**Hand-over after the visit to the orthopaedic workshops**

The customer runs a chain of workshops that fits above-knee legs and repairs them at its own cost. It wants a hydraulic prosthetic knee, supplied as a leg with socket, tube and foot. Its wearers are active, and many have nowhere to charge anything.

- Volume: 300 legs a year.
- Wearers up to 125 kg; ISO 10328, level P6.
- The knee must not buckle under weight. It gives way slowly, resisting 100 N m up to a right angle.
- It swings freely in walking without the wearer doing anything by hand, up to 300° a second.
- It bends to at least 105°. Wearers kneel on it and sometimes drop into a full squat.
- Sitting down: one thumb, no more than 40 N.
- Long standing at a bench: the wearer can make sure that it won't bend.
- Under trousers: at most 100 mm across the knee and calf.
- Whole leg, with foot and shoe: under 4 kg.
- Rain, sweat, -10 to 40 °C.

It must fit their stock: common four-screw pyramid adapters and 30 mm tube. The foot they buy has its pyramid's dome 160.5 mm above the floor, shoe on. The first wearer's knee centre is 450 mm above the floor.

Fitters want to set the knee to each wearer with the covers on. Wearing parts should be replaceable in the workshop, which has hand tools, ovens and vacuum pumps.

Price aim: about €3,500 a leg, without foot and shoe.

# The design

**What 125 kg does to a knee**

Three loads size the leg. Yielding under weight takes 100 N m. A drop into a full squat puts 1,250 N about 0.3 m from the axis, so 375 N m on the flexion stop. At toe-off the load line runs 56 mm or more ahead of the shin's lower pivot, which gives 70 N m there. With nothing to charge, all sensing has to be mechanical.

**One axis and a straight cylinder**

A four-bar knee is stable by geometry, but it adds pivots to maintain and still needs a damper. I take a single axis.

A rotary vane damper would be compact. A vane of 20 x 40 mm at 20 mm radius needs about 62 bar for 100 N m, but its square corners need special seals. A linear damper uses round stock seals that the workshop can change.

The rod acts on a 25 mm crank. Its lever is 15.9 mm when straight, 25 mm near 55° and 19.7 mm at a right angle. The worst force is 100 / 0.0159 = 6.3 kN, or 128 bar on the 25 mm bore. A 20 mm crank would need 157 bar, with almost nothing left below the relief valve's 160. The stroke to 120° is 42.5 mm.

**Fitting it inside a trouser leg**

The 36 mm damper stands between frame plates 38.2 mm apart, and the frame is 49 mm wide over its plates. The extension spring runs outside one plate. The covers close round this at 89 mm.

Frame, knee head and sensing member are milled from 7075 and anodised. Steel would weigh 2.8 times as much for the same shapes. At 300 a year, bar stock also avoids casting or forging tools. Pockets and windows have radii for ordinary cutters.

**Where a squat lands**

The oil mustn't carry 375 N m. At 120° the ends of the crank pin land in two notches of the frame. Each takes 375 / 0.025 / 2 = 7.5 kN. That force acts about 6.6 mm outside the head and bends the 10 mm pin with 7,500 x 6.6 / 97 = 510 MPa, so the pin is hardened stainless 420. It has no groove there; a set screw on a flat holds it. Each bought needle bearing takes the same 7.5 kN against 11.4 kN static. They run on a 12 mm axle of 100Cr6, ground and chromed. The piston stops 0.9 mm above the relief valve.

**Holding the oil**

The damper body is one block of 6061, bored, honed and hard anodised, with all the valves in it. At 200 bar proof the 3 mm wall round the gland sees 20 x 14 / 3 = 93 MPa, before stress raisers at ports. Cross holes near a finished bore are closed by screws on seals; only the others get driven expander plugs.

The 10 mm rod displaces 3.3 cm³. A spring-loaded floating piston takes that in 6.8 mm, with 2 mm to spare for warm oil and 4 mm for cold and weeping. About 35 ml of oil swells by some 0.6 cm³ from 20 to 40 °C, which is 1.2 mm.

**Freeing the swing only at toe-off**

Toe load alone is a poor signal, since a wearer also stands on the forefoot on stairs. So the valve needs two signals at once. The tube clamp is a separate member that rocks 1.5° under toe load and lifts the spool about 0.7 mm. The knee pressed 2° past straight lowers the sleeve round it by about 0.6 mm. The port is covered by 1 mm, so neither opens it alone and both together do. Oil pressure then holds it open while the knee bends.

Two disc spring stacks, 27.5 mm ahead of the pivot, hold the member still up to 36 N m, which takes 1.3 kN. The valve can open from 48 N m, set by screws between 24 and 55. Standing on one leg, with the load 35 mm ahead, gives 44. That is too near 48 for a knee that mustn't buckle, so at 125 kg the fitter sets the screws to 55, a quarter above it; the model shows them at 48. Lighter wearers need less, since at 75 kg even toe-off gives only 42. A lean that brings the load 9 mm further ahead uses that quarter up, so it is to be tested that standing never frees the swing, and whether every step still does. If standing does free it, the stacks need stronger discs.

**Straightening, sitting and standing**

A spring strut on a 16 mm crank gives 133 N x 15.9 mm = 2.1 N m at a straight knee. It passes dead centre at 88°, so a seated knee stays bent.

For sitting, a thumb button pushes a check ball off its seat. The unloaded knee then bends freely to about 60°, where the piston covers the port; beyond that it bends through the stance needle.

For standing, a finger tab pushes a 10 mm bolt 2.6 mm into the head. The head's side covers the bolt at other angles, so it can only be set when straight. A second tab draws it out.

**Covers without moulds**

Two injection moulds at an assumed €15,000 each would add €100 to every leg of the first year. The covers are printed in PETG with 2.4 mm walls and painted. Printing also lets the finger tabs, guides and kneeling ribs grow from the shell. The ribs stand 0.2 mm off the frame and pass kneeling load to it.

**Socket, tube and small parts**

The socket is polypropylene drawn over a cast of the thigh, work that an oven and vacuum pump can do. Its floor is milled to 5 mm and clamped by a 58 mm plate. Four sleeves take the screws' preload, so creep can't loosen them.

The tube is sawn to 102 mm, which puts the knee at 450 mm; other wearers get other lengths. Pins and valve parts are turned: the two main pins, the swing valve's sleeve and spool and the rods that push them in stainless 420, the adjusters, poppet and release plunger in 303. Bearings, bushes, seals, screw-in valves, disc springs, foot and shoe are bought. There are no cables, and no hoses, since all oil stays in the block.

**Building and repairing it**

Valves go into the block first, then rod, gland and piston, then the floating piston. The damper is filled under vacuum and closed. Bearings, bumper and lock go into the frame, followed by the sensing member and damper on their common pin. Head, axle and strut come next, and the covers last. Circlips hold gland and cap, and the piston unscrews from the rod with a pin spanner once its threadlocker is warmed. So the seals can be changed with hand tools, but every opening means refilling under vacuum.

**Check against the brief**

- 300 a year: met in the choice of processes; only the rubber kneeling pad and bumper and the foam end pad may need small tools.
- 125 kg and ISO 10328 P6: to be tested for the knee. The socket misses: by estimate the polypropylene reaches its lasting stress at about 900 N, against 1,250. Wearers from about 90 kg up need a stronger socket, laminated in carbon fibre and tested at the P6 loads, which will cost more. Its lay-up, its wall and the clamping of its floor have still to be worked out. How near to 90 kg the polypropylene serves is to be tested.
- 100 N m to a right angle: the pressure is met by calculation, at no more than 128 bar against the relief valve's 160; the peak stress at the block's ports and its fatigue life have still to be worked out; how slowly the knee gives way is to be tested.
- Automatic swing at 300° a second: to be tested. The refill valve is sized for 350.
- Bend: met, 120°. Kneeling and the squat onto the stop: to be tested; by calculation the bearings keep a factor of 1.5.
- Thumb force: to be tested; about 35 N estimated, with the knee unloaded.
- Standing lock: to be tested. The inner corners of the bolt's notch are rounded to 1 mm, since sharp ones can crack in hardening and a standing wearer trusts this bolt.
- Width: met, 89 mm.
- Mass: to be tested on the scales. The budget is 3.1 kg, and adding up the pieces gives about 3.5. That is under the brief's 4 but 0.4 over the budget, so pieces must get lighter or the budget be corrected, with the laminated socket counted in.
- Rain and sweat: to be tested. Temperature: the oil has room by calculation from -10 °C up to about 53 °C (20 + 20 x 2 / 1.2). Damping heats it above the air's 40, by how much is to be worked out, and past 53 the reservoir must grow; the damping at -10 °C is to be tested.
- Pyramid, tube, foot and knee height: met. The adapters take the four-screw pyramid, the clamps are bored for 30 mm tube, and 160.5 + 12 + 102 + 175.5 = 450 mm.
- Setting with covers on: met. Keys reach the three valve adjusters from the side, and the toe threshold's two screws from below. Each of these two has its own 5 mm hole, since a single one would leave the inner screw out of reach.
- Workshop repair: met for the damper's main seals, with the vacuum pump; changing the pressed-in bearings with hand tools is to be tested.
- Price: not costed; the pieces and the assembly hours have to be priced against the €3,500. Printed covers, bar stock and bought valves serve it.

Three more weak spots remain. The lower finger tab is weak across its printed layers; it must be made as a separate piece, since a thicker skin would be stressed more over the same travel. The reservoir spring's ends are ground, which keeps it 1.7 mm from solid where unground ones would leave 0.1, but its fatigue life is unproven and has to be calculated for the walking stroke, then cycled. The fit of the two sizes of expander plug needs a pressure test.

I haven't yet drawn the laminated socket in the model that follows. No leg goes to a wearer before the toe screws are set for that wearer's weight. From about 90 kg up, it waits for the laminated socket too.

design.py (build123d, millimetres) builds the pieces and their assembly, and ends with product, the parts list, where each made piece names the folder of its shop programs. Part 1 of 4:

FILE: design.py
import functools
import math
from collections import namedtuple

from build123d import *

# Single-axis hydraulic prosthetic knee, fitted between a thigh socket and a foot. The front is -y; the tube stands on the z axis.

# ---- Axes
KNEE_Y, KNEE_Z = 6, 450
PIVOT_DROP = 163  # knee axis to the pin that carries both the damper and the sensing member
CRANK, CRANK_ANGLE = 25, 135  # from the line to that pin, knee straight
FLEXION, OVERSTRETCH, TOE_ROCK = 120, 2, 1.5  # degrees
ANKLE_Y, ANKLE_Z = -4, 140
LEAD, PRESS, BONDED = 0.4, 0.03, 0.03  # lead-in of bores and shaft ends; interference of press fits; play of seats in retaining compound
DRILL_POINT, CHIP_ROOM = 140, 0.3
FINE_RELIEF, SMALL_GROOVE = 1.6, 1.3  # behind a fine thread; for a 1 mm O-ring


def sin(degrees):
    return math.sin(math.radians(degrees))


def cos(degrees):
    return math.cos(math.radians(degrees))


def tan(degrees):
    return math.tan(math.radians(degrees))


def turned(y, z, degrees):
    return y * cos(degrees) - z * sin(degrees), y * sin(degrees) + z * cos(degrees)


def landing(y, z, degrees):
    """The height at y of a level face at z, once it has turned about the origin."""
    return (z + y * sin(degrees)) / cos(degrees)


def eye_distance(knee):
    return math.hypot(CRANK * sin(CRANK_ANGLE - knee), PIVOT_DROP - CRANK * cos(CRANK_ANGLE - knee))


CRANK_Y, CRANK_Z = CRANK * sin(CRANK_ANGLE), -CRANK * cos(CRANK_ANGLE)
EYES = eye_distance(0)
STROKE = EYES - eye_distance(FLEXION)
TILT = math.degrees(math.atan2(CRANK_Y, PIVOT_DROP + CRANK_Z))  # the damper leans back

# A stepped hole. Each step is (how, diameter, depth from the mouth), a tapped one with its pitch; "open" is the far mouth of another hole.
Bore = namedtuple("Bore", "name at along steps lead", defaults=[LEAD])
UP, DOWN, FORWARD, BACKWARD, RIGHT, LEFT = (0, 0, 1), (0, 0, -1), (0, -1, 0), (0, 1, 0), (1, 0, 0), (-1, 0, 0)

# ---- Covers. Rows: z, half width, front y, back y, y of the widest line, fullness in front, fullness behind
SKIN = [
    (236, 19, -20, 18, -1, 2, 2),
    (239, 22.5, -23.5, 22, -1, 2, 2),
    (246, 25, -26.5, 25.5, -1, 2.05, 2.05),
    (256, 27.5, -30, 28.5, -3, 2.15, 2.15),
    (270, 31.5, -34, 31.5, -6, 2.2, 2.3),
    (283, 35.5, -38, 34, -9, 2.2, 2.4),
    (297, 39.5, -41, 36, -11, 2.2, 2.4),
    (315, 42.5, -43, 37.5, -12, 2.2, 2.4),
    (340, 43.5, -44, 40.5, -10, 2.2, 2.4),
    (363, 42, -44.5, 42.5, -7, 2.2, 2.4),
    (385, 40.5, -45, 43.5, -4, 2.2, 2.4),
    (400, 41, -46, 44.5, -3, 2.2, 2.4),
    (415, 42, -47.5, 45.5, -3, 2.25, 2.45),
    (430, 43, -49, 46, -3, 2.35, 2.55),
    (445, 43, -48.5, 46, -3, 2.5, 2.6),
    (458, 42, -46, 44, -3, 2.65, 2.7),
    (470, 39.5, -42, 40, -3, 2.8, 2.8),
    (479, 37, -38.5, 36, -3, 2.9, 2.8),
    (482.5, 34, -35, 33, -3, 2.9, 2.8),
]
SKIN_SECTIONS = 40
WALL = 2.4
CALF_PROUD, SEAM_GAP = 1, 0.4
SEAM_VIEW = 55  # the seam is drawn square to this direction, in degrees from the front
SEAM = [(14.5, 230), (15, 246), (14, 259), (12, 274), (9.5, 289), (6, 300), (0.5, 313), (-6.5, 325), (-14, 337), (-27.5, 352.5), (-43, 363.5), (-62, 368)]
CALF_TOP, CALF_BACK = 362, 28  # behind this y the calf cover's edge runs level
CALF_HEM, CALF_HEM_PROUD = 2.2, 0.6  # the low band along the calf cover's edge
RIM_PROUD, RIM_SEAM, PAD_PROUD, PAD_SUNK, PAD_GAP, GLUE = 0.7, (0.8, 0.3), 1.6, 0.9, 0.2, 0.1  # the seam round the rim: width and depth
RIM = dict(top=(34.5, 477.5), belly=(37.5, 446), bottom=(23, 392.5), radii=(13, 9))
PAD = dict(top=(34.5, 472), belly=(32.5, 440), bottom=(16, 400), radii=(6, 5), flare=30)  # the sides lean out, to stand nearly square to the shell
SHIELD_Y, SHIELD_DEPTH = -40, 18  # where these half widths hold, and how far the outlines reach to either side of it
SLIT, TAB_T, PEG_D = 1, 0.9, 5
TAB_PEGS, BACKING_EDGES, BACKING_T = [(-12, 463), (-9, 381)], (-3, 2), 2  # y and z; y where the plate behind each tab ends
LOCK_TAB = [(12, 474.5, 0), (-7.5, 469.5, 5), (-11.5, 462, 4.5), (8, 457.5, 0)]  # centres and radii along the slit
WALK_TAB = [(15, 407, 0), (-4.5, 386, 9), (-9.5, 374.5, 4), (19, 383.5, 0)]
NECK_GAP = 1.5
REAR_HALF, REAR_TOP_HALF = 32, 24  # the opening that the thigh swings into
# z, then y of its edge on the tabs' side and on the assist spring's; the edge stands square to the wall
REAR_EDGE = [(345, 24, 13), (380, 24.5, 12), (410, 27.5, 17), (440, 31, 22), (465, 27, 22), (490, 20, 20)]
KEY_SLOT, KEY_SLOT_ANGLE, KEY_HOLE, PRELOAD_HOLE = (10, 6.5), 40, 6, 5
TUBE_HOLE = 34
BOSS_D, RIB_T = 8, 2.4
BROW_SCREW, SIDE_SCREW = (9.5, -23.5), (-19, -125)  # x or y, and height from the knee axis
CALF_SCREWS, CALF_SEAT = (-105, -135), 5
KNEELING_RIBS, RIB_GAP = (-19, -9.5, 0, 9.5, 19), 0.2
GUIDE_RIB, GUIDE_GAP = 8, 0.1
NOSE_ROOM, ASSIST_ROOM = 1.2, (10, 38)  # inside the covers: round the sensing member's nose; diameter and x at the assist's screw

# ---- Frame, about the knee axis
FRAME_HALF, CHEEK_IN, PLATE_IN = 24.5, 14, 19.1
FRAME_FRONT, FRAME_BACK, CHEEK_R = -34, 10.5, 14
BROW_FRONT, BROW_BACK, BROW_BOTTOM = -38, -28, -28  # the upper bridge
CHIN_FRONT, CHIN_BACK, CHIN_TOP = -37.5, -17.5, -159  # the lower bridge
CHANNEL_R, CHEEK_BOTTOM = 6.5, -25.5
BROW_CUT, BROW_CUT_DEPTH, CHIN_CUT, CHIN_CUT_TOP = 9, 8, 10, CHIN_TOP + 3
WINDOWS, WINDOW_FRONT, WINDOW_R = [(-65, -44, 0), (-116, -76, 0), (-150, -134, -3)], -28, 6.5  # from z to z, and y of the rear edge
COVER_PAD_Y, COVER_PAD_END, COVER_PAD_BLEND = 18.5, 3, 9  # the calf cover's screws end in a pad behind each rear rail
STOP_SEAT_R, STOP_FLARE = 5.2, (13, 23, 7.2)  # the crank pin's seat at full flexion; length, angle and radius of its mouth
BUMPER_W, BUMPER_D, BUMPER_H, BUMPER_R, BUMPER_Y = 16, 6.4, 6, 2.5, -33  # 90 Shore A: 10 N m press the knee onto its stop
BUMPER_NOTCH, BUMPER_PITCH = 3.6, 5.4  # room for the rubber to swell into
AXLE_D, BEARING_D, BEARING_L, THRUST_T, THRUST_D = 12, 16, 10, 0.5, 20
BEARING_BOSS_D, BEARING_HALF, SEAL_H = 20, 28, 3
PIVOT_D, CRANK_PIN_D, CRANK_PIN_HALF, PIN_PLAY = 10, 10, 24, 0.03  # a squat onto the stop, 375 N m, puts 7.5 kN on each end of the crank pin and on each bearing
BUSH_FLANGE, DAMPER_BUSH_L, MEMBER_BUSH_L = (18, 1), 5, 12  # over the flange; each ends short of its bore, so only the flanges count in the side play
CLIP_GAP, PIN_END = 0.1, 1

# ---- Knee head, about the knee axis
HEAD_HALF, HEAD_FRONT, THROAT_R = 13.4, -23, 4.2
TOOTH_Y, TOOTH_Z, TOOTH_R = -19, -19, 1.5  # the head reaches so far down that it covers the lock bolt at every angle
NECK_Y, NECK_D, NECK_BOTTOM, NECK_TOP = -15, 42, 27, 40.5
FORK_HALF, FORK_FLOOR = 6.2, 8.5
CRANK_LOCK_X, CRANK_FLAT, CRANK_FLAT_W = (FORK_HALF + HEAD_HALF) / 2, 4.5, 4.5  # a set screw in one ear keeps the crank pin
EAR_R = NECK_BOTTOM - CRANK_Z
BROW_CORNER_Y, BROW_R = -11, 10  # from here forward the frame's top slopes, so that the neck lands flat on it
BROW_TOP = landing(BROW_CORNER_Y, NECK_BOTTOM - BROW_R, OVERSTRETCH) + BROW_R
AXLE_LOCK_X, AXLE_FLAT, AXLE_FLAT_W = 9, 5.4, 6
SHANK_D, SHANK_PLAY, SHANK_IN_NECK, KEYWAY_W, KEYWAY_L, KEYWAY_FLOOR = 20, 0.1, 8, 5.5, 9, 6.5
DRAW_SCREW = dict(d=8, pitch=1.25, length=50, seat=-5, room=14)  # it draws the pyramid down from under the head
COLLAR_AF, COLLAR_CORNER, COLLAR_H, COLLAR_EDGE, COLLAR_TURN = 46, 9, 15, 0.6, 45
COLLAR_SCREW_Z, KEY_ANGLE, LOCK_ANGLE = 9, 135, 207  # the long screw keys the pyramid square to the knee axis; the short one takes up its play
DOWEL_D, DOWEL_L, DOWEL_R, DOWEL_ANGLE = 5, 12, 15.5, 270
LONG_SCREW = dict(dog=4, thread=19.5, relief=2, collar=(10.5, 8.5), end=(8, 10))

# ---- Extension assist, about the knee axis: a spring strut under a crank on the axle. It gives 2.1 N m at a straight knee and none in sitting
ASSIST_X, ASSIST_ARM, ASSIST_T, ASSIST_HUB, ASSIST_TIP, ASSIST_FLAT = 30, 16, 3, 9, 4.5, 4.5
ASSIST_FOOT, ASSIST_PIN, ASSIST_BUSH, ASSIST_SPACER = (4, -140), (4, 8), 5.5, (6, 11)  # y and z; diameter and length; diameter; diameter and length
SPACER_SUNK = 0.6  # its seat in the frame takes the spring's thrust off the screw
STRUT_D, STRUT_CORE, STRUT_SLIDE, STRUT_PLAY = 9.4, 6.3, 4, 0.05
STRUT_FORK, STRUT_HEAD, STRUT_SPIGOT, STRUT_ROD = 9, 12, 63, 95  # down from the crank's pin
STRUT_EYE, STRUT_TUBE, STRUT_BORE = (-5.5, 6.5), 58.5, 32  # up from the foot's pin; the bore's depth is from the tube's top
STRUT_L = math.hypot(ASSIST_ARM - ASSIST_FOOT[0], ASSIST_FOOT[1])
STRUT_TILT = math.degrees(math.atan2(ASSIST_ARM - ASSIST_FOOT[0], -ASSIST_FOOT[1]))

# ---- Modular pyramid and its receivers (the common four-screw prosthetic adapter, which tilts 7 degrees each way), from the crown of the dome
DOME_R, DOME_D, DOME_BASE = 25, 36, -9
PYRAMID_TOP, PYRAMID_AF, PYRAMID_D, FLANK = 7.6, 16, 19, 14
PYRAMID_ROOT = math.sqrt(DOME_R**2 - (PYRAMID_D / 2) ** 2) - DOME_R
GRIP_Z, GRIP_D, GRIP_PITCH, GRIP_POINT, GRIP_KEY, RECEIVER_D = 3.2, 8, 1.25, 6, 4, 26
GRIP_R = PYRAMID_AF / 2 - (PYRAMID_TOP - GRIP_Z) * tan(FLANK) + GRIP_POINT * (1 / cos(FLANK) - 1)  # where a set screw's point stands
CROWN_Z = KNEE_Z + NECK_TOP + COLLAR_H - DOME_BASE
ADAPTER_BOTTOM, ADAPTER_ROOF, ADAPTER_TOP, ADAPTER_GRIP_R = -6, 9.3, 21, 26.5
ADAPTER_SIDE = [(19.5, ADAPTER_BOTTOM), (20.5, -2), (32, 20), (32, ADAPTER_TOP)]  # radius and z
ADAPTER_HOLLOW = (32, 12)  # diameter and floor
SOCKET_PCD, SOCKET_RING, SOCKET_GROOVE = 42, (54, 2), (2.5, 1.5)  # the ring keeps the socket's suction
ANKLE_CROWN_Z = 160.5
SLEEVE_BOTTOM, SLEEVE_BULGE, SLEEVE_D, SLEEVE_TOP = -6, 39, 36, 47  # the tube adapter
SLEEVE_SIDE = [(18.3, SLEEVE_BOTTOM), (SLEEVE_BULGE / 2, -2.5), (SLEEVE_BULGE / 2, 10), (17.2, 18), (17.2, 25), (SLEEVE_D / 2, 31)]  # radius and z
SLEEVE_LUG = dict(y=20.5, z=42, half=6, r=4.5)
SLEEVE_PLUG_ANGLE, SLEEVE_PLUG_Z = 215, 3.5

# ---- Socket. Rows as for the covers, then x of the centre. Toward the brim it squares up, so that it can't turn on the thigh
SOCKET = [
    *[(z, r, -r, r, 0, 2, 2, x) for z, r, x in ((515, 24.5, 0), (521, 27, 0), (533, 32.5, 0), (550, 41, 1), (572, 52, 6), (610, 63.5, 15), (641, 68.5, 23))],
    (680, 73, -71, 70.5, 0, 2.15, 2.35, 30.5),
    (750, 81, -75.5, 74, 0, 2.4, 3, 42.5),
]
SOCKET_WALL, SOCKET_LEAN = 6.2, 10  # the wall is what half-inch sheet draws down to
SOCKET_Z, BRIM_Z = CROWN_Z + ADAPTER_TOP, 712.5
BRIM_FLARE, BRIM_EDGE = 10, 5  # the brim rolls outward, and its edge is rounded again
BRIM = [(7, 11, 71), (-44, 38, 54), (-19, -8, 75), (2, -6, 77)]  # circles of its outline, about its middle; the second is the shelf that the wearer sits on
SOCKET_FLOOR, SOCKET_SQUEEZE = 5, 0.03  # the floor is milled to size, and the sleeves are so much shorter
SOCKET_PLATE_D, SOCKET_PLATE_T, SOCKET_SLEEVE, END_PAD, END_PAD_HOLE = 58, 5, (5.3, 8), (62, 8), 8  # 100 N m bear on the floor with 5 MPa
SUCTION_Z, SUCTION_THREAD, SUCTION_HEAD, SUCTION_FACE = 561, (12, 1), (20, 6), (23, 1.3)  # on the outer side, on a spot face
SUCTION_RING, SUCTION_GROOVE = (14, 1.5), (2, 1.1)

# ---- Tube and sensing member (about the lower pin)
TUBE_D, TUBE_WALL, TUBE_GRIP, TUBE_PLAY = 30, 2, 35, 0.04  # 30 mm modular tube
CLAMP_D, ROOF, TUBE_STOP = 36, -10, -12.5
CLAMP_BOTTOM = TUBE_STOP - TUBE_GRIP
CLAMP_LUG = dict(y=19, z=-33, half=6, out=23.5, bottom=-38, r=2.5)
CLAMP_SLIT, SAW_D = 1.5, 40
LUG_HALF, LUG_R = 12.4, 9.5
# Two stacks of disc springs hold the member still up to 36 N m, and are at the stop at 61; the swing valve can open from 48.
# A wearer of 125 kg gives 21 on two legs and 44 on one, and 70 or more at toe-off. The screws set the 48 between 24 and 55; 125 kg needs the 55.
STACK_X, STACK_Y, STACK_PACKS, STACK_NESTED = 11, -27.5, 5, 3
DISC_D, DISC_ID, DISC_T, DISC_CONE, DISC_PRESSED, DISC_PLAY = 16, 8.2, 0.6, 0.45, 0.15, 0.5  # DIN 2093 B 16
STACK_SHIM = (10, 0.5)  # bore and thickness; it keeps the discs' edge out of the frame
PACK_H = STACK_NESTED * DISC_T + DISC_CONE - DISC_PRESSED
STACK_H, STACK_TOP = STACK_PACKS * PACK_H, ROOF + STACK_PACKS * (PACK_H + DISC_PRESSED)
STACK_BASE = STACK_TOP - STACK_H
PRELOAD_L, PRELOAD_NOSE, PRELOAD_GUIDE, PRELOAD_THREAD, PRELOAD_KEY = 9, (10.5, 1), (8, 9.5), (12, 1), 4
NOSE_R, NOSE_HALF = 7.5, 17.5
NOSE_FRONT = STACK_Y - NOSE_R
NOSE_BOTTOM, TONGUE_FRONT, TONGUE_TOP, JAW_Y, JAW_R = -17.5, -33, 11, -13, 4.2  # nose and tongue are a jaw round the frame's chin
TONGUE_BOTTOM = CHIN_TOP + PIVOT_DROP
CHIN_BOTTOM = landing(CHIN_FRONT, ROOF, -TOE_ROCK) - PIVOT_DROP
LINK_D, LINK_AT, LINK_STUD, LINK_THREAD, LINK_LIFT, LINK_TOMMY = 7, (-8.3, -27.7), 9.5, (4, 0.7), 4.5, (2, 6)

# ---- Damper, about the lower pin with z along the rod; filled with ISO VG 15 oil
BODY_HALF, BODY_FRONT, BODY_BACK, BODY_TOP, BODY_BOTTOM, BLOCK_BOTTOM = 18, -42, 17, 127, 11, 29
BODY_WAIST, BODY_R_BACK, BODY_R_FRONT, BODY_FORK = -15, 12, 4, 13.5
BORE_D, ROD_D, FLOOR, RESERVOIR_ROOF, BORE_LEAD, BORE_LEAD_ANGLE = 25, 10, 47.5, 40, 0.75, 30
GLAND_D, GLAND_SEAT, GLAND_NECK, GLAND_NECK_TOP = 28, 111, 17.5, 128
CLIP_EDGE, CLIP_SLOT = 2.1, 1.3
GLAND_TOP, CAP_SEAT = BODY_TOP - CLIP_EDGE - CLIP_SLOT, BODY_BOTTOM + CLIP_EDGE + CLIP_SLOT
BODY_GROOVES = [(30.4, GLAND_TOP), (27.2, CAP_SEAT - CLIP_SLOT)]  # DIN 472 29 and 26
GLAND_MOUTH, RESERVOIR_MOUTH, MOUTH_FLANGE = 29, 26, 1  # wider than the O-rings, which pass the circlips' grooves untouched and then meet a lead-in
GLAND_LEAD_Z, RESERVOIR_LEAD_Z = GLAND_TOP - MOUTH_FLANGE - 0.2, CAP_SEAT + MOUTH_FLANGE + 0.2
GROOVE_DEPTH, GROOVE_W = 1.6, 2.65  # for a 2 mm O-ring
BACKED_GROOVE_W, BACKUP_T = 4.15, 1.4  # for the same ring with a backup ring on its air side
GLAND_RING, GUIDE_L, ROD_SEAL, WIPER_D, WIPER_H = 3, 8, 9, 14, 3
SLIDE_PLAY, ROD_GAP = 0.1, 0.1
PISTON_H, PISTON_LOW, PISTON_ROOT, PISTON_PILOT = 12.8, 51.2, 22.8, 3  # at full flexion it stands clear of the floor
PISTON_RING, PISTON_RING_Z, RING_PLAY = (23.4, 4), 1.8, 0.05  # a metal ring, wider than the swing port that it crosses
CUSHION_Z = 7.1  # over the last 10 degrees the oil reaches the extension port only by this groove
CUSHION_ORIFICE, CUSHION_FEED, CUSHION_X = 1, 2, 8.5  # a short orifice feeds it: the knee runs home at 120 degrees a second, warm or cold
PISTON_Z = PISTON_LOW + STROKE
ROD_Z = PISTON_Z + PISTON_H - PISTON_PILOT
EYE_W, EYE_R, EYE_BLEND, ROD_L = 12, 9, 2, EYES - ROD_Z
ROD_THREAD, ROD_PITCH, ROD_STUD, ROD_TAPER = 6, 0.75, 9, (0.3, 1.2)
FLOAT_Z, FLOAT_L, FLOAT_CROWN, FLOAT_CUP, FLOAT_ROOT = 26.5, 7, (20.5, 2.5), (18, 8), 21.6
FLOAT_BOSS, FLOAT_THREAD = 8, (4, 0.7, 5.5)
CAP_T, CAP_RIM, CAP_VENT = 1.5, 3.2, 4.5  # beyond the rod's 6.8, the floating piston has 2 of travel for warm oil and 4 for cold and weeping
GALLERY, GALLERY_D, GALLERY_LOW_D, GALLERY_STEP = (3, -31), 6, 5.3, 69.5  # the low-pressure side of all valves
ADJUSTER_Y, STANCE_Z, SWING_Z, EXTENSION_Z = -19.5, 49.5, 63.5, 102  # the three adjusters face the outer side
SEAT_X, SEAT_D, CHAMBER_D, INLET_X, OUTLET_X = -4.5, 3.5, 5.3, -8.5, 0
NEEDLE_L, NEEDLE_HEAD, NEEDLE_THREAD, NEEDLE_PITCH, NEEDLE_RING = 23, (8, 5), 6, 0.75, 3.9
NEEDLE_THREAD_L, NEEDLE_KEY, NEEDLE_TRAVEL, NEEDLE_SET = 7.5, (2.5, 2), 2, 0.7  # each is drawn so far in from its keeper
METER_PLAY, METER_FLAT, METER_SLOPE = 0.02, 0.175, 5  # the stance needle opens 0.04 to 0.28 mm2 over 2.7 turns; as drawn, 0.18
EXTENSION_POINT, EXTENSION_CONE = 2.2, 9  # the extension needle opens 0.5 to 3.6 mm2; as drawn, 2.6
POPPET_D, POPPET_L, POPPET_NOSE, POPPET_CUP = 4.6, 7, 2.4, (3.3, 5.3)
SWING_SCREW_L, POPPET_LIFT = 13.5, 0.5  # the screw sets the poppet's lift, from 0 to 1.25
POPPET_X = SEAT_X - (SEAT_D - POPPET_NOSE) / 2
KEEPER_OFFSET, KEEPER_SUNK = 7, 1.3  # a screw's head beside each adjuster ends its travel at a safe opening
NEEDLE_X = BODY_HALF - KEEPER_SUNK - NEEDLE_SET - NEEDLE_L
EXPANDER_D, GALLERY_PLUG_D, EXPANDER_SUNK, CROSS_HOLE_D = 4, 6, 1, 3.3
PORT_SCREW_L, PORT_SEAL, PORT_FACE = 5, (4.1, 7, 1), (7.5, 2)  # screws close the cross holes that pass near a finished bore; at the back, on a spot face
CHECK_D, CHECK_PITCH, CHECK_L, CHECK_SEAT_Y, UPPER_CHECK_Z = 7, 0.75, 6, -23.5, 110
CHECK_SEAT, CHECK_BALL, CHECK_LIFT, STANCE_LIFT = (3, 1.5), 3.5, 1.1, 0.3  # bore and height of the seat
BALL_Z = CHECK_SEAT[1] + math.sqrt(CHECK_BALL**2 - CHECK_SEAT[0] ** 2) / 2
REFILL_Y, RELIEF_Y, FLOOR_VALVE_SUNK, RELIEF_L = 4.5, -8.7, 0.3, 10  # the two valves in the cylinder's floor
REFILL_THREAD, REFILL_L, REFILL_SEAT, REFILL_DISC, REFILL_LIFT = (14, 1), 9, (8, 4), (10, 1.2), 1.5  # 73 cm3/s, at 350 degrees a second, take 0.1 of the reservoir's 1 bar

# The sitting release: its button pushes a check valve's ball off its seat, and the unloaded knee bends freely until the swing port closes
RELEASE_Z, RELEASE_FACE, RELEASE_CHAMBER, RELEASE_TRAVEL, RELEASE_GAP = 75.5, 0.7, 7.2, 1.3, 0.3
RELEASE_HEAD_L, RELEASE_GUIDE, RELEASE_TIP, RELEASE_STEM, RELEASE_THREAD = 7, (4.5, 4), 1.5, (5, 2.2), (3, 0.5, 6.5)
RELEASE_X = BODY_HALF - KEEPER_SUNK - RELEASE_HEAD_L
BUTTON_L, BUTTON_HEAD, BUTTON_STUD, BUTTON_KEY, BUTTON_SLOT = 20.5, (12, 2), 5, 2.5, (23, 15)  # the slot in the shell is as long as the damper swings

VALVE, VALVE_D, VALVE_FACE, VALVE_TOP, VALVE_STEP_X = (-10, -31), 10.5, 46, 97.5, -2
SWING_PORT, VENT_Z, RESERVOIR_PORT_Z = (-7, 72), 90, 38.2  # the piston's ring covers the swing port from 60 degrees
SLEEVE_L, SLEEVE_WAIST, SLEEVE_NECK_Z, SLEEVE_GROOVE, SLEEVE_CEILING, SPRING_ROOM = 31.5, 8.5, 86, (9, 69.5, 6), 93, 5
SPOOL_D, SPOOL_NECK, SPOOL_Z, SPOOL_TOP, SPOOL_LIFT, LAPPED = 7.5, 5, 58, 80, 3, 0.015
STEM_D, STEM_PLAY, TAPPET_Z, TAPPET_FLANGE, TAPPET_SPIGOT = 3, 0.03, 39.5, (10, 1.2), 7
DRAIN_HEAD, DRAIN_FOOT, DRAIN_BORE, DRAIN_PORT = (4.7, 1), 74, 1.5, 1
VALVE_PORT, VALVE_PORT_Z, VALVE_LAP = 2, 73.5, 1  # toe load gives 0.7 and overstretch 0.65
SPOOL_VENT_D, SPOOL_VENT_Z = 1.5, 69
PLUG_L, PLUG_HEAD_T, PLUG_NECK, PLUG_RING, PLUG_LEAD = 9.3, 2.5, 1.85, 1.5, 0.4
VALVE_PLUG, CHECK_PLUG, CHECK_KEY = (12, 1, 15), (8, 0.75, 10.8), (3, 2.5)  # thread, pitch, head; the key's size and depth
TAPPET_REST, SIGNAL_GROOVE, SIGNAL_CLIP_Z = VALVE_FACE + PLUG_L, (2.3, 0.65), BODY_TOP - PLUG_L - 0.75  # DIN 6799 2.3
SIGNAL_TOP = (PIVOT_DROP + TOOTH_Z - STEM_D / 2 + VALVE[1] * sin(TILT)) / cos(TILT) + STEM_D / 2
LINK_TOP = (TAPPET_Z + STEM_D / 2) * cos(TILT) - VALVE[1] * sin(TILT) - STEM_D / 2
SPRINGS = {  # wire, outside, active coils, free, fitted
    "reservoir": (1.6, 17.5, 3, 27.5, FLOAT_Z + FLOAT_CUP[1] - CAP_SEAT - CAP_T),  # its ends are ground, to stay clear of solid
    "closing": (0.4, 4.6, 8, 21, SLEEVE_CEILING - DRAIN_HEAD[1] - SPOOL_TOP),
    "signal": (0.9, 9.6, 3, 15.5, VALVE_TOP - SLEEVE_L - TAPPET_REST - TAPPET_FLANGE[1]),  # 20 N, against at most 5 of a seal's drag
    "poppet": (0.3, 3.1, 8, 11, POPPET_CUP[1] + POPPET_LIFT),
    "release": (0.8, 6.5, 4.5, 12, RELEASE_X - RELEASE_FACE),
    "assist": (1.8, 10.2, 49, 158, STRUT_L - STRUT_HEAD - STRUT_EYE[1]),
}

# ---- Standing lock, about the knee axis: the upper tab pushes the bolt into the head, the lower one rocks it out again
BOLT_Y, BOLT_Z, BOLT_D, BOLT_L, BOLT_TRAVEL, BOLT_PLAY = -16, 14, 10, 17, 3, 0.05
BOLT_TIP, BOLT_LEAD, LOCK_SPARE = -HEAD_HALF - 0.4, 0.5, 0.5  # the slot in the head runs so many degrees past straight and past the stop
NOTCH_AT, KNOB_R, NOTCH_FLOOR, NOTCH_R, DETENT_AT, DETENT_DEPTH, DETENT_GAP = 13.5, 2, 0.5, 1, 6.5, 0.4, 0.3  # along the bolt from its tip
ROCKER_X, ROCKER_Z, ROCKER_T, ROCKER_ARM, ROCKER_PIN = -22, -28, 3, 40, 3
ROCKER_HUB, ROCKER_FOOT, ROCKER_GROOVE, ROCKER_GROOVE_X = 3.5, (-69, 1.75), 3.4, -18.2
ROCKER_SWING = math.degrees(math.asin((ROCKER_X - BOLT_TIP + NOTCH_AT) / math.hypot(ROCKER_ARM, ROCKER_X - BOLT_TIP + NOTCH_AT))
                            - math.asin((ROCKER_X - BOLT_TIP + NOTCH_AT - BOLT_TRAVEL) / math.hypot(ROCKER_ARM, ROCKER_X - BOLT_TIP + NOTCH_AT)))
PEG_X = BOLT_TIP - BOLT_L - 0.3

# ---- Foot and shoe, separate products. Rows as for the covers
SOLE = [(0, 43, -156, 76, -84, 2.3, 2.5), (5, 46, -161, 80, -84, 2.3, 2.5), (22, 46, -161, 80, -84, 2.3, 2.5), (29, 44, -159, 78, -84, 2.3, 2.5)]
UPPER = [(26, 41, -155, 75, -84, 2.3, 2.5), (38, 40.5, -148, 76, -78, 2.3, 2.5), (50, 39, -127, 76, -60, 2.2, 2.5), (62, 36.5, -101, 75, -38, 2.1, 2.5),
         (76, 33, -78, 73, -14, 2, 2.5), (92, 29.5, -58, 70, 2, 2, 2.4), (110, 27, -40, 66, 10, 2, 2.3)]
TOE_SPRING = [(-175, 40, 0), (-175, 15, 0), (-72, 299, 300), (90, -1, 0), (90, 40, 0)]
LAST_SKEW, LEATHER, INSOLE = 0.04, 2.5, 31
COLLAR = [(-90, 130, 0), (-90, 104, 0), (-39, 93, -11), (26, 101, 31), (68, 96, -10), (95, 106, 0), (95, 130, 0)]
QUARTER, QUARTER_PROUD = [(-10, 20, 0), (90, 20, 0), (90, 120, 0), (-72, 120, 0), (-66, 65, 8), (-30, 37, -16)], 1.5
WELT_Z, WELT_STEP = 23, 1.5
HEEL_TAB, HEEL_TAB_HALF = [(70.5, 90, 1.5), (68.5, 107, 4)], 11
EYELETS, EYELET_D, TONGUE_HALF, LACE_W = [(24, -40), (26, -52), (28, -63)], (3, 7), 9, 3.5  # x and y; hole and rim
VENT_D, VENT_PITCH, VAMP = 1.6, 5.5, (-146, -20, 33)  # the vamp is pierced from y to y, and above z
KNOT = (-3, -46, 102)
BOW = [((-36, -22, 101), 7), ((-27, -80, 69), 10), ((26, -43, 105), 0), ((-45, -57, 66), 0)]  # ends, and radius of a loop
LACE_END = (-52, -51, 10)  # the last of these hangs on down


# ---------------------------------------------------------------- sketches and tool bodies
def belt(circles, closed=True):
    """Straights and arcs drawn taut round circles (x, y, r), counter-clockwise; r < 0 is a hollow corner, 0 a sharp one."""
    runs = []
    for (ax, ay, ar), (bx, by, br) in zip(circles, circles[1:] + circles[:1] if closed else circles[1:]):
        way = math.atan2(by - ay, bx - ax) + math.asin((ar - br) / math.hypot(bx - ax, by - ay))
        along, out = Vector(math.cos(way), math.sin(way)), Vector(math.sin(way), -math.cos(way))
        runs.append((Vector(ax, ay) + out * ar, Vector(bx, by) + out * br, along))
    edges = []
    for k, (start, end, along) in enumerate(runs):
        edges.append(Edge.make_line(start, end))
        following = runs[(k + 1) % len(runs)][0]
        if (closed or k + 1 < len(runs)) and (following - end).length > 1e-6:
            edges.append(Edge.make_tangent_arc(end, along, following))
    return Face(Wire(edges)) if closed else Wire(edges)


def pane(x0, x1, y0, y1, r=0):
    return belt([(x0 + r, y0 + r, r), (x1 - r, y0 + r, r), (x1 - r, y1 - r, r), (x0 + r, y1 - r, r)])


def slab(face, plane, start, end):
    """A flat outline laid on a plane and drawn from start to end along its normal."""
    return Solid.extrude(plane.offset(start) * face, plane.z_dir * (end - start))


def brick(x0, x1, y0, y1, z0, z1):
    (x0, x1), (y0, y1), (z0, z1) = sorted((x0, x1)), sorted((y0, y1)), sorted((z0, z1))
    return Solid.make_box(x1 - x0, y1 - y0, z1 - z0, Plane((x0, y0, z0)))


def spun(points):
    return Solid.revolve(Face(Wire.make_polygon([(r, 0, z) for r, z in points])), 360, Axis.Z)


def band(inner, outer, z, width):
    """A groove or a plain ring, between two diameters."""
    return spun([(inner / 2, z), (outer / 2, z), (outer / 2, z + width), (inner / 2, z + width)])


def post(d, at, along, length):
    return Solid.make_cylinder(d / 2, length, Plane(at, z_dir=along))


def bored(hole):
    """What the tools take out of a stepped hole."""
    points, depth = [(0, 0)], 0
    for how, d, deep, *_ in hole.steps:
        points += [(d / 2 + hole.lead, 0), (d / 2, hole.lead)] if depth == 0 and hole.lead else [(d / 2, depth)]
        points.append((d / 2, depth := deep))
    points.append((0, depth + (d / 2 / tan(DRILL_POINT / 2) if how == "drill" else 0)))
    return Plane(hole.at, z_dir=hole.along) * spun(points)


def tapped(d, pitch, depth):
    return [("tap", d, depth, pitch), ("drill", round(d - pitch, 1), depth + 3 * pitch)]


def hexagon(across, z, depth):
    """A key socket, from z upward or, with a negative depth, downward."""
    corners = [(across / 2 / cos(30) * cos(a), across / 2 / cos(30) * sin(a)) for a in range(30, 390, 60)]
    return slab(Face(Wire.make_polygon(corners)), Plane.XY, z, z + depth)


def key_socket(across, z, depth):
    """A broached key socket, with the drilled room for its chips."""
    pilot = Bore("pilot", (0, 0, z), UP if depth > 0 else DOWN, [("drill", across, abs(depth) + CHIP_ROOM)], 0)
    return [hexagon(across, z, depth), bored(pilot)]


def eased(rows, count):
    """Rows at even steps, on curves that pass through the given ones and never overshoot them."""
    steps = [math.hypot(b[0] - a[0], max(abs(v - u) for u, v in zip(a[1:4], b[1:4]))) for a, b in zip(rows, rows[1:])]
    rates = [[(v - u) / h for u, v in zip(a, b)] for a, b, h in zip(rows, rows[1:], steps)]
    slopes = [rates[0], *([2 * p * q / (p + q) if p * q > 0 else 0 for p, q in zip(a, b)] for a, b in zip(rates, rates[1:])), rates[-1]]
    out = []
    for i in range(count):
        s, k = i * sum(steps) / (count - 1), 0
        while k < len(steps) - 1 and s > steps[k]:
            s, k = s - steps[k], k + 1
        t, h = s / steps[k], steps[k]
        out.append([(1 + 2 * t) * (1 - t) ** 2 * a + t * (1 - t) ** 2 * h * p + t * t * (3 - 2 * t) * b + t * t * (t - 1) * h * q
                    for a, b, p, q in zip(rows[k], rows[k + 1], slopes[k], slopes[k + 1])])
    return out


def grown(rows, out):
    """The rows of a surface that lies so far outside the given one."""
    moved = []
    for k, (z, half, front, back, *rest) in enumerate(rows):
        a, b = rows[max(k - 1, 0)], rows[min(k + 1, len(rows) - 1)]
        slope = (2 * (b[1] - a[1]) - (b[2] - a[2]) + (b[3] - a[3])) / 4 / (b[0] - a[0])
        across = out / math.hypot(1, slope)
        moved.append((z - across * slope, half + across, front - across, back + across, *rest))
    return moved


def oval(z, half, front, back, mid, n_front, n_back, x=0, skew=0, count=20):
    """A smooth level outline; fullness 2 is an ellipse, 3 a full oval."""
    points = []
    for k in range(count):
        c, s = sin(360 * k / count), cos(360 * k / count)
        depth, n = (back - mid, n_back) if s > 0 else (mid - front, n_front)
        r = (abs(c) ** n + abs(s) ** n) ** (-1 / n)
        y = mid + depth * r * s
        points.append((x + half * r * c + skew * y, y, z))
    return Wire(Edge.make_spline(points, periodic=True, parameters=list(range(count + 1))))


def lofted(rows, count, out=0, skew=0):
    return Solid.make_loft([oval(*row, skew=skew) for row in grown(eased(rows, count), out)])


# ---------------------------------------------------------------- covers
@functools.cache
def skin(out):
    return lofted(SKIN, SKIN_SECTIONS, out)


def shield(top, belly, bottom, radii, flare=0, grow=0):
    """The outline of the kneeling pad or of its rim, drawn through the front of the shell."""
    ends = []
    for forward in (-SHIELD_DEPTH, SHIELD_DEPTH):
        corners = [(x + forward * tan(flare), z) for x, z in (top, belly, bottom)]
        with BuildSketch(Plane.XZ.offset(forward - SHIELD_Y), mode=Mode.PRIVATE) as outline:
            with BuildLine():
                for side in (-1, 1):
                    ThreePointArc(*[(side * x, z) for x, z in corners])
                for x, z in corners[::2]:
                    Line((-x, z), (x, z))
            make_face()
            fillet(outline.vertices().group_by(Axis.Y)[-1], radii[0])
            fillet(outline.vertices().group_by(Axis.Y)[0], radii[1])
            if grow:
                offset(amount=grow)
        ends.append(outline.sketch.face().outer_wire())
    return Solid.make_loft(ends, ruled=True)


def before_seam(shift):
    """All that lies in front of and above the seam between shell and calf cover."""
    line = [Vector(u + shift, z + shift) for u, z in SEAM]
    corners = [line[-1], Vector(line[-1].X, 500), Vector(70, 500), Vector(70, line[0].Y), line[0]]
    outline = Face(Wire([Edge.make_spline(line), *(Edge.make_line(a, b) for a, b in zip(corners, corners[1:]))]))
    view = Plane((0, 0, 0), x_dir=(cos(SEAM_VIEW), -sin(SEAM_VIEW), 0), z_dir=(-sin(SEAM_VIEW), -cos(SEAM_VIEW), 0))
    half = slab(outline, view, -90, 90) & brick(-60, 0, -60, CALF_BACK, 200, 520)
    return half.fuse(half.mirror(Plane.YZ), brick(-60, 60, -60, 60, CALF_TOP + shift, 520)).clean()


def tab_slit(circles):
    return slab(Face(belt(circles, closed=False).offset_2d(SLIT / 2)), Plane.YZ, -60, -30)


def kneeling_rib():
    """It follows the frame's brow, and bears on it when the wearer kneels."""
    return belt([(-70, BROW_BOTTOM, 0), (FRAME_FRONT - RIB_GAP, BROW_BOTTOM, 0), (FRAME_FRONT - 10, -4, 10 - RIB_GAP), (BROW_FRONT + 6, 10, -6 - RIB_GAP), (BROW_FRONT - RIB_GAP, 40, 0), (-70, 40, 0)])


def key_holes():
    """A hexagon key reaches the three adjusters from the outer side, and both preload screws from below"""
    damper = Pos(0, KNEE_Y, KNEE_Z - PIVOT_DROP) * Rot(-TILT, 0, 0)
    holes = [damper * post(KEY_HOLE, (FRAME_HALF, ADJUSTER_Y, z), RIGHT, 30) for z in (STANCE_Z, SWING_Z, EXTENSION_Z)]
    return [*holes, *[post(PRELOAD_HOLE, (side * STACK_X, KNEE_Y + STACK_Y, SKIN[0][0] - 5), UP, 35) for side in (-1, 1)]]


def button_slot():
    """A finger reaches the sitting release on the outer side"""
    (y, z), (length, width) = turned(ADJUSTER_Y, RELEASE_Z, -TILT), BUTTON_SLOT
    return slab(belt([(KNEE_Y + y + side * (length - width) / 2, KNEE_Z - PIVOT_DROP + z, width / 2) for side in (-1, 1)]), Plane.YZ, FRAME_HALF, 60)


def make_front_shell():
    rail, behind_tabs = KNEE_Y + FRAME_FRONT, skin(-WALL - 0.1)
    brow_screw, (screw_y, screw_z) = (BROW_SCREW[0], rail, KNEE_Z + BROW_SCREW[1]), (KNEE_Y + SIDE_SCREW[0], KNEE_Z + SIDE_SCREW[1])
    with BuildPart() as shell:
        add(skin(0))
        add(shield(**RIM, grow=RIM_SEAM[0]) - skin(-RIM_SEAM[1]), mode=Mode.SUBTRACT)
        add(skin(RIM_PROUD) & shield(**RIM))
        add(shield(**PAD, grow=PAD_GAP) - skin(-PAD_SUNK), mode=Mode.SUBTRACT)
        add(skin(-WALL), mode=Mode.SUBTRACT)
        add(before_seam(SEAM_GAP / 2), mode=Mode.INTERSECT)
        for tab, edge in zip((LOCK_TAB, WALK_TAB), BACKING_EDGES):  # thinned from inside and cut free but for the rear edge; a plate behind it takes a hard press
            backing = belt([(y, z, r + RIB_T) for y, z, r in tab]) & pane(edge, 60, 0, 500)
            add((slab(backing.faces()[0], Plane.YZ, -60, -20) & skin(-WALL + 0.7)) - skin(-WALL - BACKING_T))
            add((slab(belt(tab), Plane.YZ, -60, -30) & skin(-TAB_T)) - behind_tabs, mode=Mode.SUBTRACT)
            add(tab_slit(tab) - behind_tabs, mode=Mode.SUBTRACT)
        add([post(PEG_D, (PEG_X, y, z), LEFT, 20) & skin(-TAB_T / 2) for y, z in TAB_PEGS])
        inner = [post(BOSS_D, brow_screw, FORWARD, 30)]
        inner += [slab(Pos(KNEE_Y, KNEE_Z) * kneeling_rib(), Plane.YZ, x - RIB_T / 2, x + RIB_T / 2) for x in KNEELING_RIBS]
        for side in (-1, 1):  # guides that clasp the frame, and are screwed to it between two windows
            guide = brick(side * PLATE_IN, side * (FRAME_HALF + GUIDE_GAP + RIB_T), -60, screw_y + GUIDE_RIB / 2, screw_z - GUIDE_RIB / 2, screw_z + GUIDE_RIB / 2)
            inner.append(guide - brick(0, side * (FRAME_HALF + GUIDE_GAP), rail - 0.3, 0, 0, 500))
        add([piece & skin(-WALL + 0.7) for piece in inner])
        add([post(4, brow_screw, FORWARD, 8), post(3.4, (-30, screw_y, screw_z), RIGHT, 60), *key_holes()], mode=Mode.SUBTRACT)
        flares = [Wire.make_polygon([(side * (REAR_HALF + out), edges[side > 0] + out, z) for side, out in ((1, -12), (1, 32), (-1, 32), (-1, -12))]) for z, *edges in REAR_EDGE]
        add(Solid.make_loft(flares), mode=Mode.SUBTRACT)
        add(brick(-REAR_TOP_HALF, REAR_TOP_HALF, KNEE_Y, 60, KNEE_Z, REAR_EDGE[-1][0]), mode=Mode.SUBTRACT)
        with BuildSketch(Plane.XY.offset(KNEE_Z + NECK_BOTTOM - 1)):
            SlotCenterPoint((0, KNEE_Y + NECK_Y + 30), (0, KNEE_Y + NECK_Y), NECK_D + 2 * NECK_GAP)
        extrude(amount=10, mode=Mode.SUBTRACT)
        add(post(TUBE_HOLE, (0, 0, SKIN[0][0] - 5), UP, 10), mode=Mode.SUBTRACT)
        add(button_slot(), mode=Mode.SUBTRACT)
        with BuildSketch(Plane.XY.offset(KNEE_Z - PIVOT_DROP + NOSE_BOTTOM - NOSE_ROOM)):
            SlotCenterPoint((0, KNEE_Y + STACK_Y), (STACK_X, KNEE_Y + STACK_Y), 2 * (NOSE_R + NOSE_ROOM))
        extrude(amount=ROOF - NOSE_BOTTOM + NOSE_ROOM, mode=Mode.SUBTRACT)
    return shell.part


def make_calf_cover():
    seats = [(side * (PLATE_IN + FRAME_HALF) / 2, KNEE_Y + COVER_PAD_Y, KNEE_Z + z) for side in (-1, 1) for z in CALF_SCREWS]
    with BuildPart() as cover:
        add(skin(CALF_PROUD))
        add(skin(CALF_PROUD - WALL), mode=Mode.SUBTRACT)
        add(before_seam(-SEAM_GAP / 2), mode=Mode.SUBTRACT)
        add(before_seam(-CALF_HEM) - skin(CALF_HEM_PROUD), mode=Mode.SUBTRACT)
        r = BOSS_D / 2 + 0.5
        add([slab(belt([(x, z, r), (2.5 * x, z, r)]), Plane.XZ, -y, -y - 30) & skin(0) for x, y, z in seats])
        for x, y, z in seats:  # sunk screws
            add([post(3.4, (x, y, z), BACKWARD, 30), post(6.2, (x, y + CALF_SEAT, z), BACKWARD, 30)], mode=Mode.SUBTRACT)
        add([post(TUBE_HOLE, (0, 0, SKIN[0][0] - 5), UP, 10), *key_holes()], mode=Mode.SUBTRACT)
        add(post(ASSIST_ROOM[0], (0, KNEE_Y + ASSIST_FOOT[0], KNEE_Z + ASSIST_FOOT[1]), RIGHT, ASSIST_ROOM[1]), mode=Mode.SUBTRACT)
        with BuildSketch(Plane((20, CLAMP_LUG["y"], KNEE_Z - PIVOT_DROP + CLAMP_LUG["z"]), x_dir=(-sin(KEY_SLOT_ANGLE), cos(KEY_SLOT_ANGLE), 0), z_dir=(cos(KEY_SLOT_ANGLE), sin(KEY_SLOT_ANGLE), 0))):
            SlotOverall(*KEY_SLOT)  # for the clamp screw's key
        extrude(amount=8, both=True, mode=Mode.SUBTRACT)
    return cover.part


def make_kneeling_pad():
    with BuildPart() as pad:
        add(shield(**PAD))
        add(skin(PAD_PROUD), mode=Mode.INTERSECT)
        add(skin(GLUE - PAD_SUNK), mode=Mode.SUBTRACT)
    return pad.part


# ---------------------------------------------------------------- frame and knee head
def frame_outline():
    low, high, blend = min(CALF_SCREWS) - COVER_PAD_END, max(CALF_SCREWS) + COVER_PAD_END, COVER_PAD_BLEND
    pad = [(FRAME_BACK + blend, low - 13, -blend), (COVER_PAD_Y - 3, low, 3), (COVER_PAD_Y - 3, high, 3), (FRAME_BACK + blend, high + 13, -blend)]
    brow = [(BROW_CORNER_Y, BROW_TOP - BROW_R, BROW_R), (BROW_FRONT, landing(BROW_FRONT, NECK_BOTTOM, OVERSTRETCH), 0), (BROW_FRONT + 6, 10, 6), (FRAME_FRONT - 10, -4, -10)]
    chin = [(FRAME_FRONT - 10, CHIN_TOP + 8, -10), (CHIN_FRONT + 3, CHIN_TOP - 2, 3), (CHIN_FRONT + 1, landing(CHIN_FRONT + 1, ROOF + 1, -TOE_ROCK) - PIVOT_DROP, 1),
            (CHIN_BACK + 5, landing(CHIN_BACK + 5, ROOF - 10, -TOE_ROCK) - PIVOT_DROP, -10)]
    return belt([(0, -PIVOT_DROP, FRAME_BACK), *pad, (FRAME_BACK + 20, -45, -20), (0, 0, CHEEK_R), *brow, *chin])


def flexion_stop():
    """The notch in each cheek where the crank pin's end lands at full flexion, so that the damper takes none of that load."""
    y, z = turned(CRANK_Y, CRANK_Z, -FLEXION)
    back, (length, angle, mouth) = (STOP_SEAT_R - (CRANK_PIN_D - PIN_PLAY) / 2) / CRANK, STOP_FLARE
    return belt([(y - back * z, z + back * y, STOP_SEAT_R), (y + length * cos(angle), z + length * sin(angle), mouth)])


def frame_windows():
    return [pane(WINDOW_FRONT, back, low, high, WINDOW_R) for low, high, back in WINDOWS]

def frame_channel():
    """The room between the side plates as (outline in x and z, floor in y), from the shallowest floor to the deepest."""
    r, top, bottom = CHANNEL_R, BROW_TOP + 10, -PIVOT_DROP - 20
    shoulder = [(PLATE_IN - r, CHEEK_BOTTOM - r - 1.5, r), (CHEEK_IN + 2, CHEEK_BOTTOM + 2, -2)]

    def both(half):
        return belt(half + [(-x, z, radius) for x, z, radius in reversed(half)])

    above_chin = [(PLATE_IN - r, CHIN_TOP + r, r)]
    return [(both([(PLATE_IN, bottom, 0), *shoulder, (CHEEK_IN, top, 0)]), CHIN_BACK),
            (both([*above_chin, *shoulder, (CHEEK_IN, top, 0)]), BROW_BACK),
            (both([*above_chin, (PLATE_IN - r, BROW_BOTTOM - r, r)]), CHIN_FRONT - 0.5)]


def frame_corner(side, front, cut):
    """A bridge's front corner, cut away to clear the shell."""
    points = [(side * (FRAME_HALF - cut - 2), front - 2), (side * (FRAME_HALF + 2), front - 2), (side * (FRAME_HALF + 2), front + cut + 2)]
    return belt([(x, y, 0) for x, y in points[::side]])


def bumper_outline(grow=0):
    return pane(-BUMPER_W / 2 - grow, BUMPER_W / 2 + grow, -BUMPER_D / 2 - grow, BUMPER_D / 2 + grow, BUMPER_R + grow)


def rocker_groove():
    r = ROCKER_GROOVE / 2
    return belt([(BOLT_Y, WINDOWS[0][1] - 4, r), (BOLT_Y, BOLT_Z, r)])


FRAME_BORES = [
    Bore("needle bearing seats", (-BEARING_HALF, 0, 0), RIGHT, [("bore", BEARING_D - PRESS, 2 * BEARING_HALF + 1)]),
    Bore("lower pin", (-FRAME_HALF, 0, -PIVOT_DROP), RIGHT, [("ream", PIVOT_D, 2 * FRAME_HALF + 1)]),
    *[Bore("far lead-in", (x, 0, z), LEFT, [("open", d, 1)]) for d, x, z in ((BEARING_D - PRESS, BEARING_HALF, 0), (PIVOT_D, FRAME_HALF, -PIVOT_DROP))],
    Bore("lock bolt", (-FRAME_HALF, BOLT_Y, BOLT_Z), RIGHT, [("ream", BOLT_D, FRAME_HALF - CHEEK_IN + 2)]),
    Bore("assist strut", (FRAME_HALF, *ASSIST_FOOT), LEFT, [("flat", ASSIST_SPACER[0] + SLIDE_PLAY, SPACER_SUNK), *tapped(4, 0.7, 7)], 0),
    *[Bore("shell's side screw", (side * FRAME_HALF, *SIDE_SCREW), (-side, 0, 0), tapped(3, 0.5, 7), 0.2) for side in (-1, 1)],
    *[Bore("calf cover screw", (side * (PLATE_IN + FRAME_HALF) / 2, COVER_PAD_Y, z), FORWARD, tapped(3, 0.5, 6), 0.2) for side in (-1, 1) for z in CALF_SCREWS],
    Bore("shell screw", (BROW_SCREW[0], FRAME_FRONT, BROW_SCREW[1]), BACKWARD, [("drill", 3.4, BROW_BACK - FRAME_FRONT + 1)], 0.2),
    Bore("way to the axle lock screw", (AXLE_LOCK_X, BROW_FRONT, 0), BACKWARD, [("flat", 6, BROW_BACK - BROW_FRONT + 1)], 0),
    Bore("rocker pin", (ROCKER_X, FRAME_FRONT, ROCKER_Z), BACKWARD, [("ream", ROCKER_PIN + BONDED, 22), ("drill", ROCKER_PIN - 0.1, 22.6)], 0.2),
    Bore("detent", (BOLT_TIP - DETENT_AT, BROW_FRONT, BOLT_Z), BACKWARD, [("flat", 4.5, 8), ("tap", 4, 20, 0.7), ("drill", 3.3, 21.5)], 0.2),
    *[Bore("spring stack", (side * STACK_X, STACK_Y, ROOF - PIVOT_DROP), UP, [("flat", DISC_D + DISC_PLAY, STACK_TOP + STACK_SHIM[1] - ROOF)], 0) for side in (-1, 1)],
]


def make_frame():
    with BuildPart() as frame:
        with BuildSketch(Plane.YZ):
            add(frame_outline())
            add([flexion_stop(), *frame_windows()], mode=Mode.SUBTRACT)
        extrude(amount=FRAME_HALF, both=True)
        with BuildSketch(Plane.YZ):
            Circle(BEARING_BOSS_D / 2)
        extrude(amount=BEARING_HALF, both=True)
        for outline, floor in frame_channel():
            add(slab(outline, Plane.XZ, -COVER_PAD_Y - 1, -floor), mode=Mode.SUBTRACT)
        for side in (-1, 1):
            add(slab(frame_corner(side, BROW_FRONT, BROW_CUT), Plane.XY, BROW_TOP - BROW_CUT_DEPTH, BROW_TOP + 1), mode=Mode.SUBTRACT)
            add(slab(frame_corner(side, CHIN_FRONT, CHIN_CUT), Plane.XY, CHIN_BOTTOM - 1, CHIN_CUT_TOP), mode=Mode.SUBTRACT)
        add(slab(Pos(0, BUMPER_Y) * bumper_outline(GLUE), Plane.XY, NECK_BOTTOM - BUMPER_H, BROW_TOP + 1), mode=Mode.SUBTRACT)
        add(slab(rocker_groove(), Plane.YZ, -FRAME_HALF - 1, ROCKER_GROOVE_X), mode=Mode.SUBTRACT)
        for hole in FRAME_BORES:
            add(bored(hole), mode=Mode.SUBTRACT)
    return frame.part


def head_outline():
    """The side of the knee head: the guard under the axle, crank ear, the throat under the neck and the tooth that presses the signal rod."""
    return belt([(2, TOOTH_Z + 4, 4), (CRANK_Y, CRANK_Z, EAR_R), (0, NECK_BOTTOM, 0), (0, NECK_BOTTOM + 1, 0), (-30, NECK_BOTTOM + 1, 0), (-30, NECK_BOTTOM, 0),
                 (HEAD_FRONT - THROAT_R, NECK_BOTTOM - THROAT_R, -THROAT_R), (HEAD_FRONT + 6, -9, 6), (TOOTH_Y, TOOTH_Z + TOOTH_R, TOOTH_R)])


def lock_slot():
    """The bolt enters it freely wherever the straight knee rests, from the bumper's first touch to the stop."""
    return belt([(*turned(BOLT_Y, BOLT_Z, angle), BOLT_D / 2 + BOLT_PLAY) for angle in (LOCK_SPARE, -OVERSTRETCH - LOCK_SPARE)])


def draw_screw_room():
    return belt([(0, y, DRAW_SCREW["room"] / 2) for y in (NECK_Y, HEAD_FRONT - 3)])


HEAD_BORES = [
    Bore("knee axle", (-HEAD_HALF, 0, 0), RIGHT, [("ream", AXLE_D, 2 * HEAD_HALF + 1)]),  # H7 on h6: the axle pushes out by hand
    Bore("far lead-in", (HEAD_HALF, 0, 0), LEFT, [("open", AXLE_D, 1)]),
    Bore("axle lock screw", (AXLE_LOCK_X, HEAD_FRONT, 0), BACKWARD, [("flat", 5.5, 5), ("tap", 5, 20.5, 0.8), ("drill", 4.2, 22)], 0.3),
    Bore("crank pin", (-HEAD_HALF, CRANK_Y, CRANK_Z), RIGHT, [("ream", CRANK_PIN_D, 2 * HEAD_HALF + 1)], 0.5),
    Bore("far lead-in", (HEAD_HALF, CRANK_Y, CRANK_Z), LEFT, [("open", CRANK_PIN_D, 1)], 0.5),
    Bore("crank lock screw", (CRANK_LOCK_X, CRANK_Y + EAR_R, CRANK_Z), FORWARD, tapped(4, 0.7, 6.5), 0),
    Bore("pyramid", (0, NECK_Y, NECK_TOP), DOWN, [("bore", SHANK_D, SHANK_IN_NECK + 1), ("drill", DRAW_SCREW["d"] + 0.5, NECK_TOP - DRAW_SCREW["seat"] + 1)]),
    Bore("collar's dowel", (DOWEL_R * cos(DOWEL_ANGLE), NECK_Y + DOWEL_R * sin(DOWEL_ANGLE), NECK_TOP), DOWN,
         [("ream", DOWEL_D + BONDED, DOWEL_L / 2 + 0.5), ("drill", DOWEL_D - 0.2, DOWEL_L / 2 + 1.5)], 0.3),
]


def make_knee_head():
    with BuildPart() as head:
        with BuildSketch(Plane.YZ):
            add(head_outline())
        extrude(amount=HEAD_HALF, both=True)
        with BuildSketch(Plane.XY.offset(NECK_BOTTOM)):
            with Locations((0, NECK_Y)):
                Circle(NECK_D / 2)
        extrude(amount=NECK_TOP - NECK_BOTTOM)
        add(brick(-FORK_HALF, FORK_HALF, FORK_FLOOR, 40, -20, 40), mode=Mode.SUBTRACT)
        add(slab(lock_slot(), Plane.YZ, -HEAD_HALF - 1, BOLT_TIP + BOLT_TRAVEL), mode=Mode.SUBTRACT)
        add(slab(draw_screw_room(), Plane.XY, TOOTH_Z - 1, DRAW_SCREW["seat"]), mode=Mode.SUBTRACT)
        for hole in HEAD_BORES:
            add(bored(hole), mode=Mode.SUBTRACT)
    return head.part


def collar_outline():
    far, near = COLLAR_AF / 2 - 1, COLLAR_AF / 2 - COLLAR_CORNER - tan(22.5)
    return belt([(*turned(far, side * near, angle), 1) for angle in range(0, 360, 90) for side in (-1, 1)])


def collar_screw(angle):
    x, y = cos(angle - COLLAR_TURN), sin(angle - COLLAR_TURN)
    face = COLLAR_AF / 2 / max(abs(x), abs(y))
    return Bore("set screw", ((face + 1.5) * x, (face + 1.5) * y, COLLAR_SCREW_Z), (-x, -y, 0), [("tap", GRIP_D, face - 4.5, GRIP_PITCH), ("drill", 6.8, face - 2.5)], 0)


COLLAR_BORES = [
    Bore("pyramid", (0, 0, 0), UP, [("bore", SHANK_D, COLLAR_H + 1)]),
    Bore("far lead-in", (0, 0, COLLAR_H), DOWN, [("open", SHANK_D, 1.5)], 1),
    Bore("dowel", (*turned(DOWEL_R, 0, DOWEL_ANGLE - COLLAR_TURN), 0), UP, [("ream", DOWEL_D + BONDED, DOWEL_L / 2 + 0.5), ("drill", DOWEL_D - 0.2, DOWEL_L / 2 + 1.5)], 0.3),
    collar_screw(KEY_ANGLE), collar_screw(LOCK_ANGLE),
]


def make_pyramid_collar():
    """The faceted ring between neck and dome, from its underside; a dowel clocks it to the head."""
    with BuildPart() as collar:
        with BuildSketch():
            add(collar_outline())
        extrude(amount=COLLAR_H)
        chamfer(collar.edges().group_by(Axis.Z)[0] + collar.edges().group_by(Axis.Z)[-1], COLLAR_EDGE)
        for hole in COLLAR_BORES:
            add(bored(hole), mode=Mode.SUBTRACT)
    return collar.part


def dome(r):
    return math.sqrt(DOME_R**2 - r**2) - DOME_R


def pyramid_flanks():
    """The four undercut flanks, as the body that they enclose."""
    root = PYRAMID_AF / 2 - (PYRAMID_TOP - PYRAMID_ROOT) * tan(FLANK)
    side = belt([(root, PYRAMID_ROOT, 0), (PYRAMID_AF / 2, PYRAMID_TOP, 0), (-PYRAMID_AF / 2, PYRAMID_TOP, 0), (-root, PYRAMID_ROOT, 0)])
    return slab(side, Plane.XZ, -20, 20) & slab(side, Plane.YZ, -20, 20)


SHANK_END, KEYWAY_Z = DOME_BASE - COLLAR_H - SHANK_IN_NECK, DOME_BASE - COLLAR_H + COLLAR_SCREW_Z
PYRAMID_BORE = Bore("draw screw", (0, 0, SHANK_END), UP, tapped(DRAW_SCREW["d"], DRAW_SCREW["pitch"], 15))


def pyramid_blank():
    r = (SHANK_D - SHANK_PLAY) / 2
    with BuildPart(mode=Mode.PRIVATE) as blank:
        with BuildSketch(Plane.XZ) as section:
            with BuildLine():
                Polyline((PYRAMID_D / 2, PYRAMID_ROOT), (PYRAMID_D / 2, PYRAMID_TOP - LEAD), (PYRAMID_D / 2 - LEAD, PYRAMID_TOP), (0, PYRAMID_TOP), (0, SHANK_END),
                         (r - 0.8, SHANK_END), (r, SHANK_END + 0.8), (r, DOME_BASE), (DOME_D / 2, DOME_BASE), (DOME_D / 2, dome(DOME_D / 2)))
                RadiusArc((DOME_D / 2, dome(DOME_D / 2)), (PYRAMID_D / 2, PYRAMID_ROOT), -DOME_R)
            make_face()
            fillet(section.vertices().sort_by_distance((r, DOME_BASE))[0], 1)
        revolve(axis=Axis.Z)
    return blank.part


def pyramid_keyway():
    return belt([(0, KEYWAY_Z + side * (KEYWAY_L - KEYWAY_W) / 2, KEYWAY_W / 2) for side in (-1, 1)])


def square_post(blank):
    with BuildPart(mode=Mode.PRIVATE) as pyramid:
        add(blank)
        add(brick(-20, 20, -20, 20, PYRAMID_ROOT, PYRAMID_TOP + 1) - pyramid_flanks(), mode=Mode.SUBTRACT)
    return pyramid.part


def make_pyramid():
    with BuildPart() as pyramid:
        add(square_post(pyramid_blank()))
        add(Rot(0, 0, KEY_ANGLE) * slab(pyramid_keyway(), Plane.YZ, KEYWAY_FLOOR, SHANK_D), mode=Mode.SUBTRACT)
        add(bored(PYRAMID_BORE), mode=Mode.SUBTRACT)
    return pyramid.part


def clipped_pin(d, grooves, ends, groove_depth, slot):
    """A pin with a DIN 471 groove outside each of two places."""
    with BuildPart(mode=Mode.PRIVATE) as pin:
        with Locations((0, 0, sum(ends) / 2)):
            Cylinder(d / 2, ends[1] - ends[0])
        chamfer(pin.edges().filter_by(GeomType.CIRCLE), 0.3)
        add([band(round(d) - 2 * groove_depth, d + 1, z, slot) for z in (grooves[0] - slot, grooves[1])], mode=Mode.SUBTRACT)
    return pin.part


AXLE_CLIPS = (-BEARING_HALF - CLIP_GAP, ASSIST_X + ASSIST_T / 2)
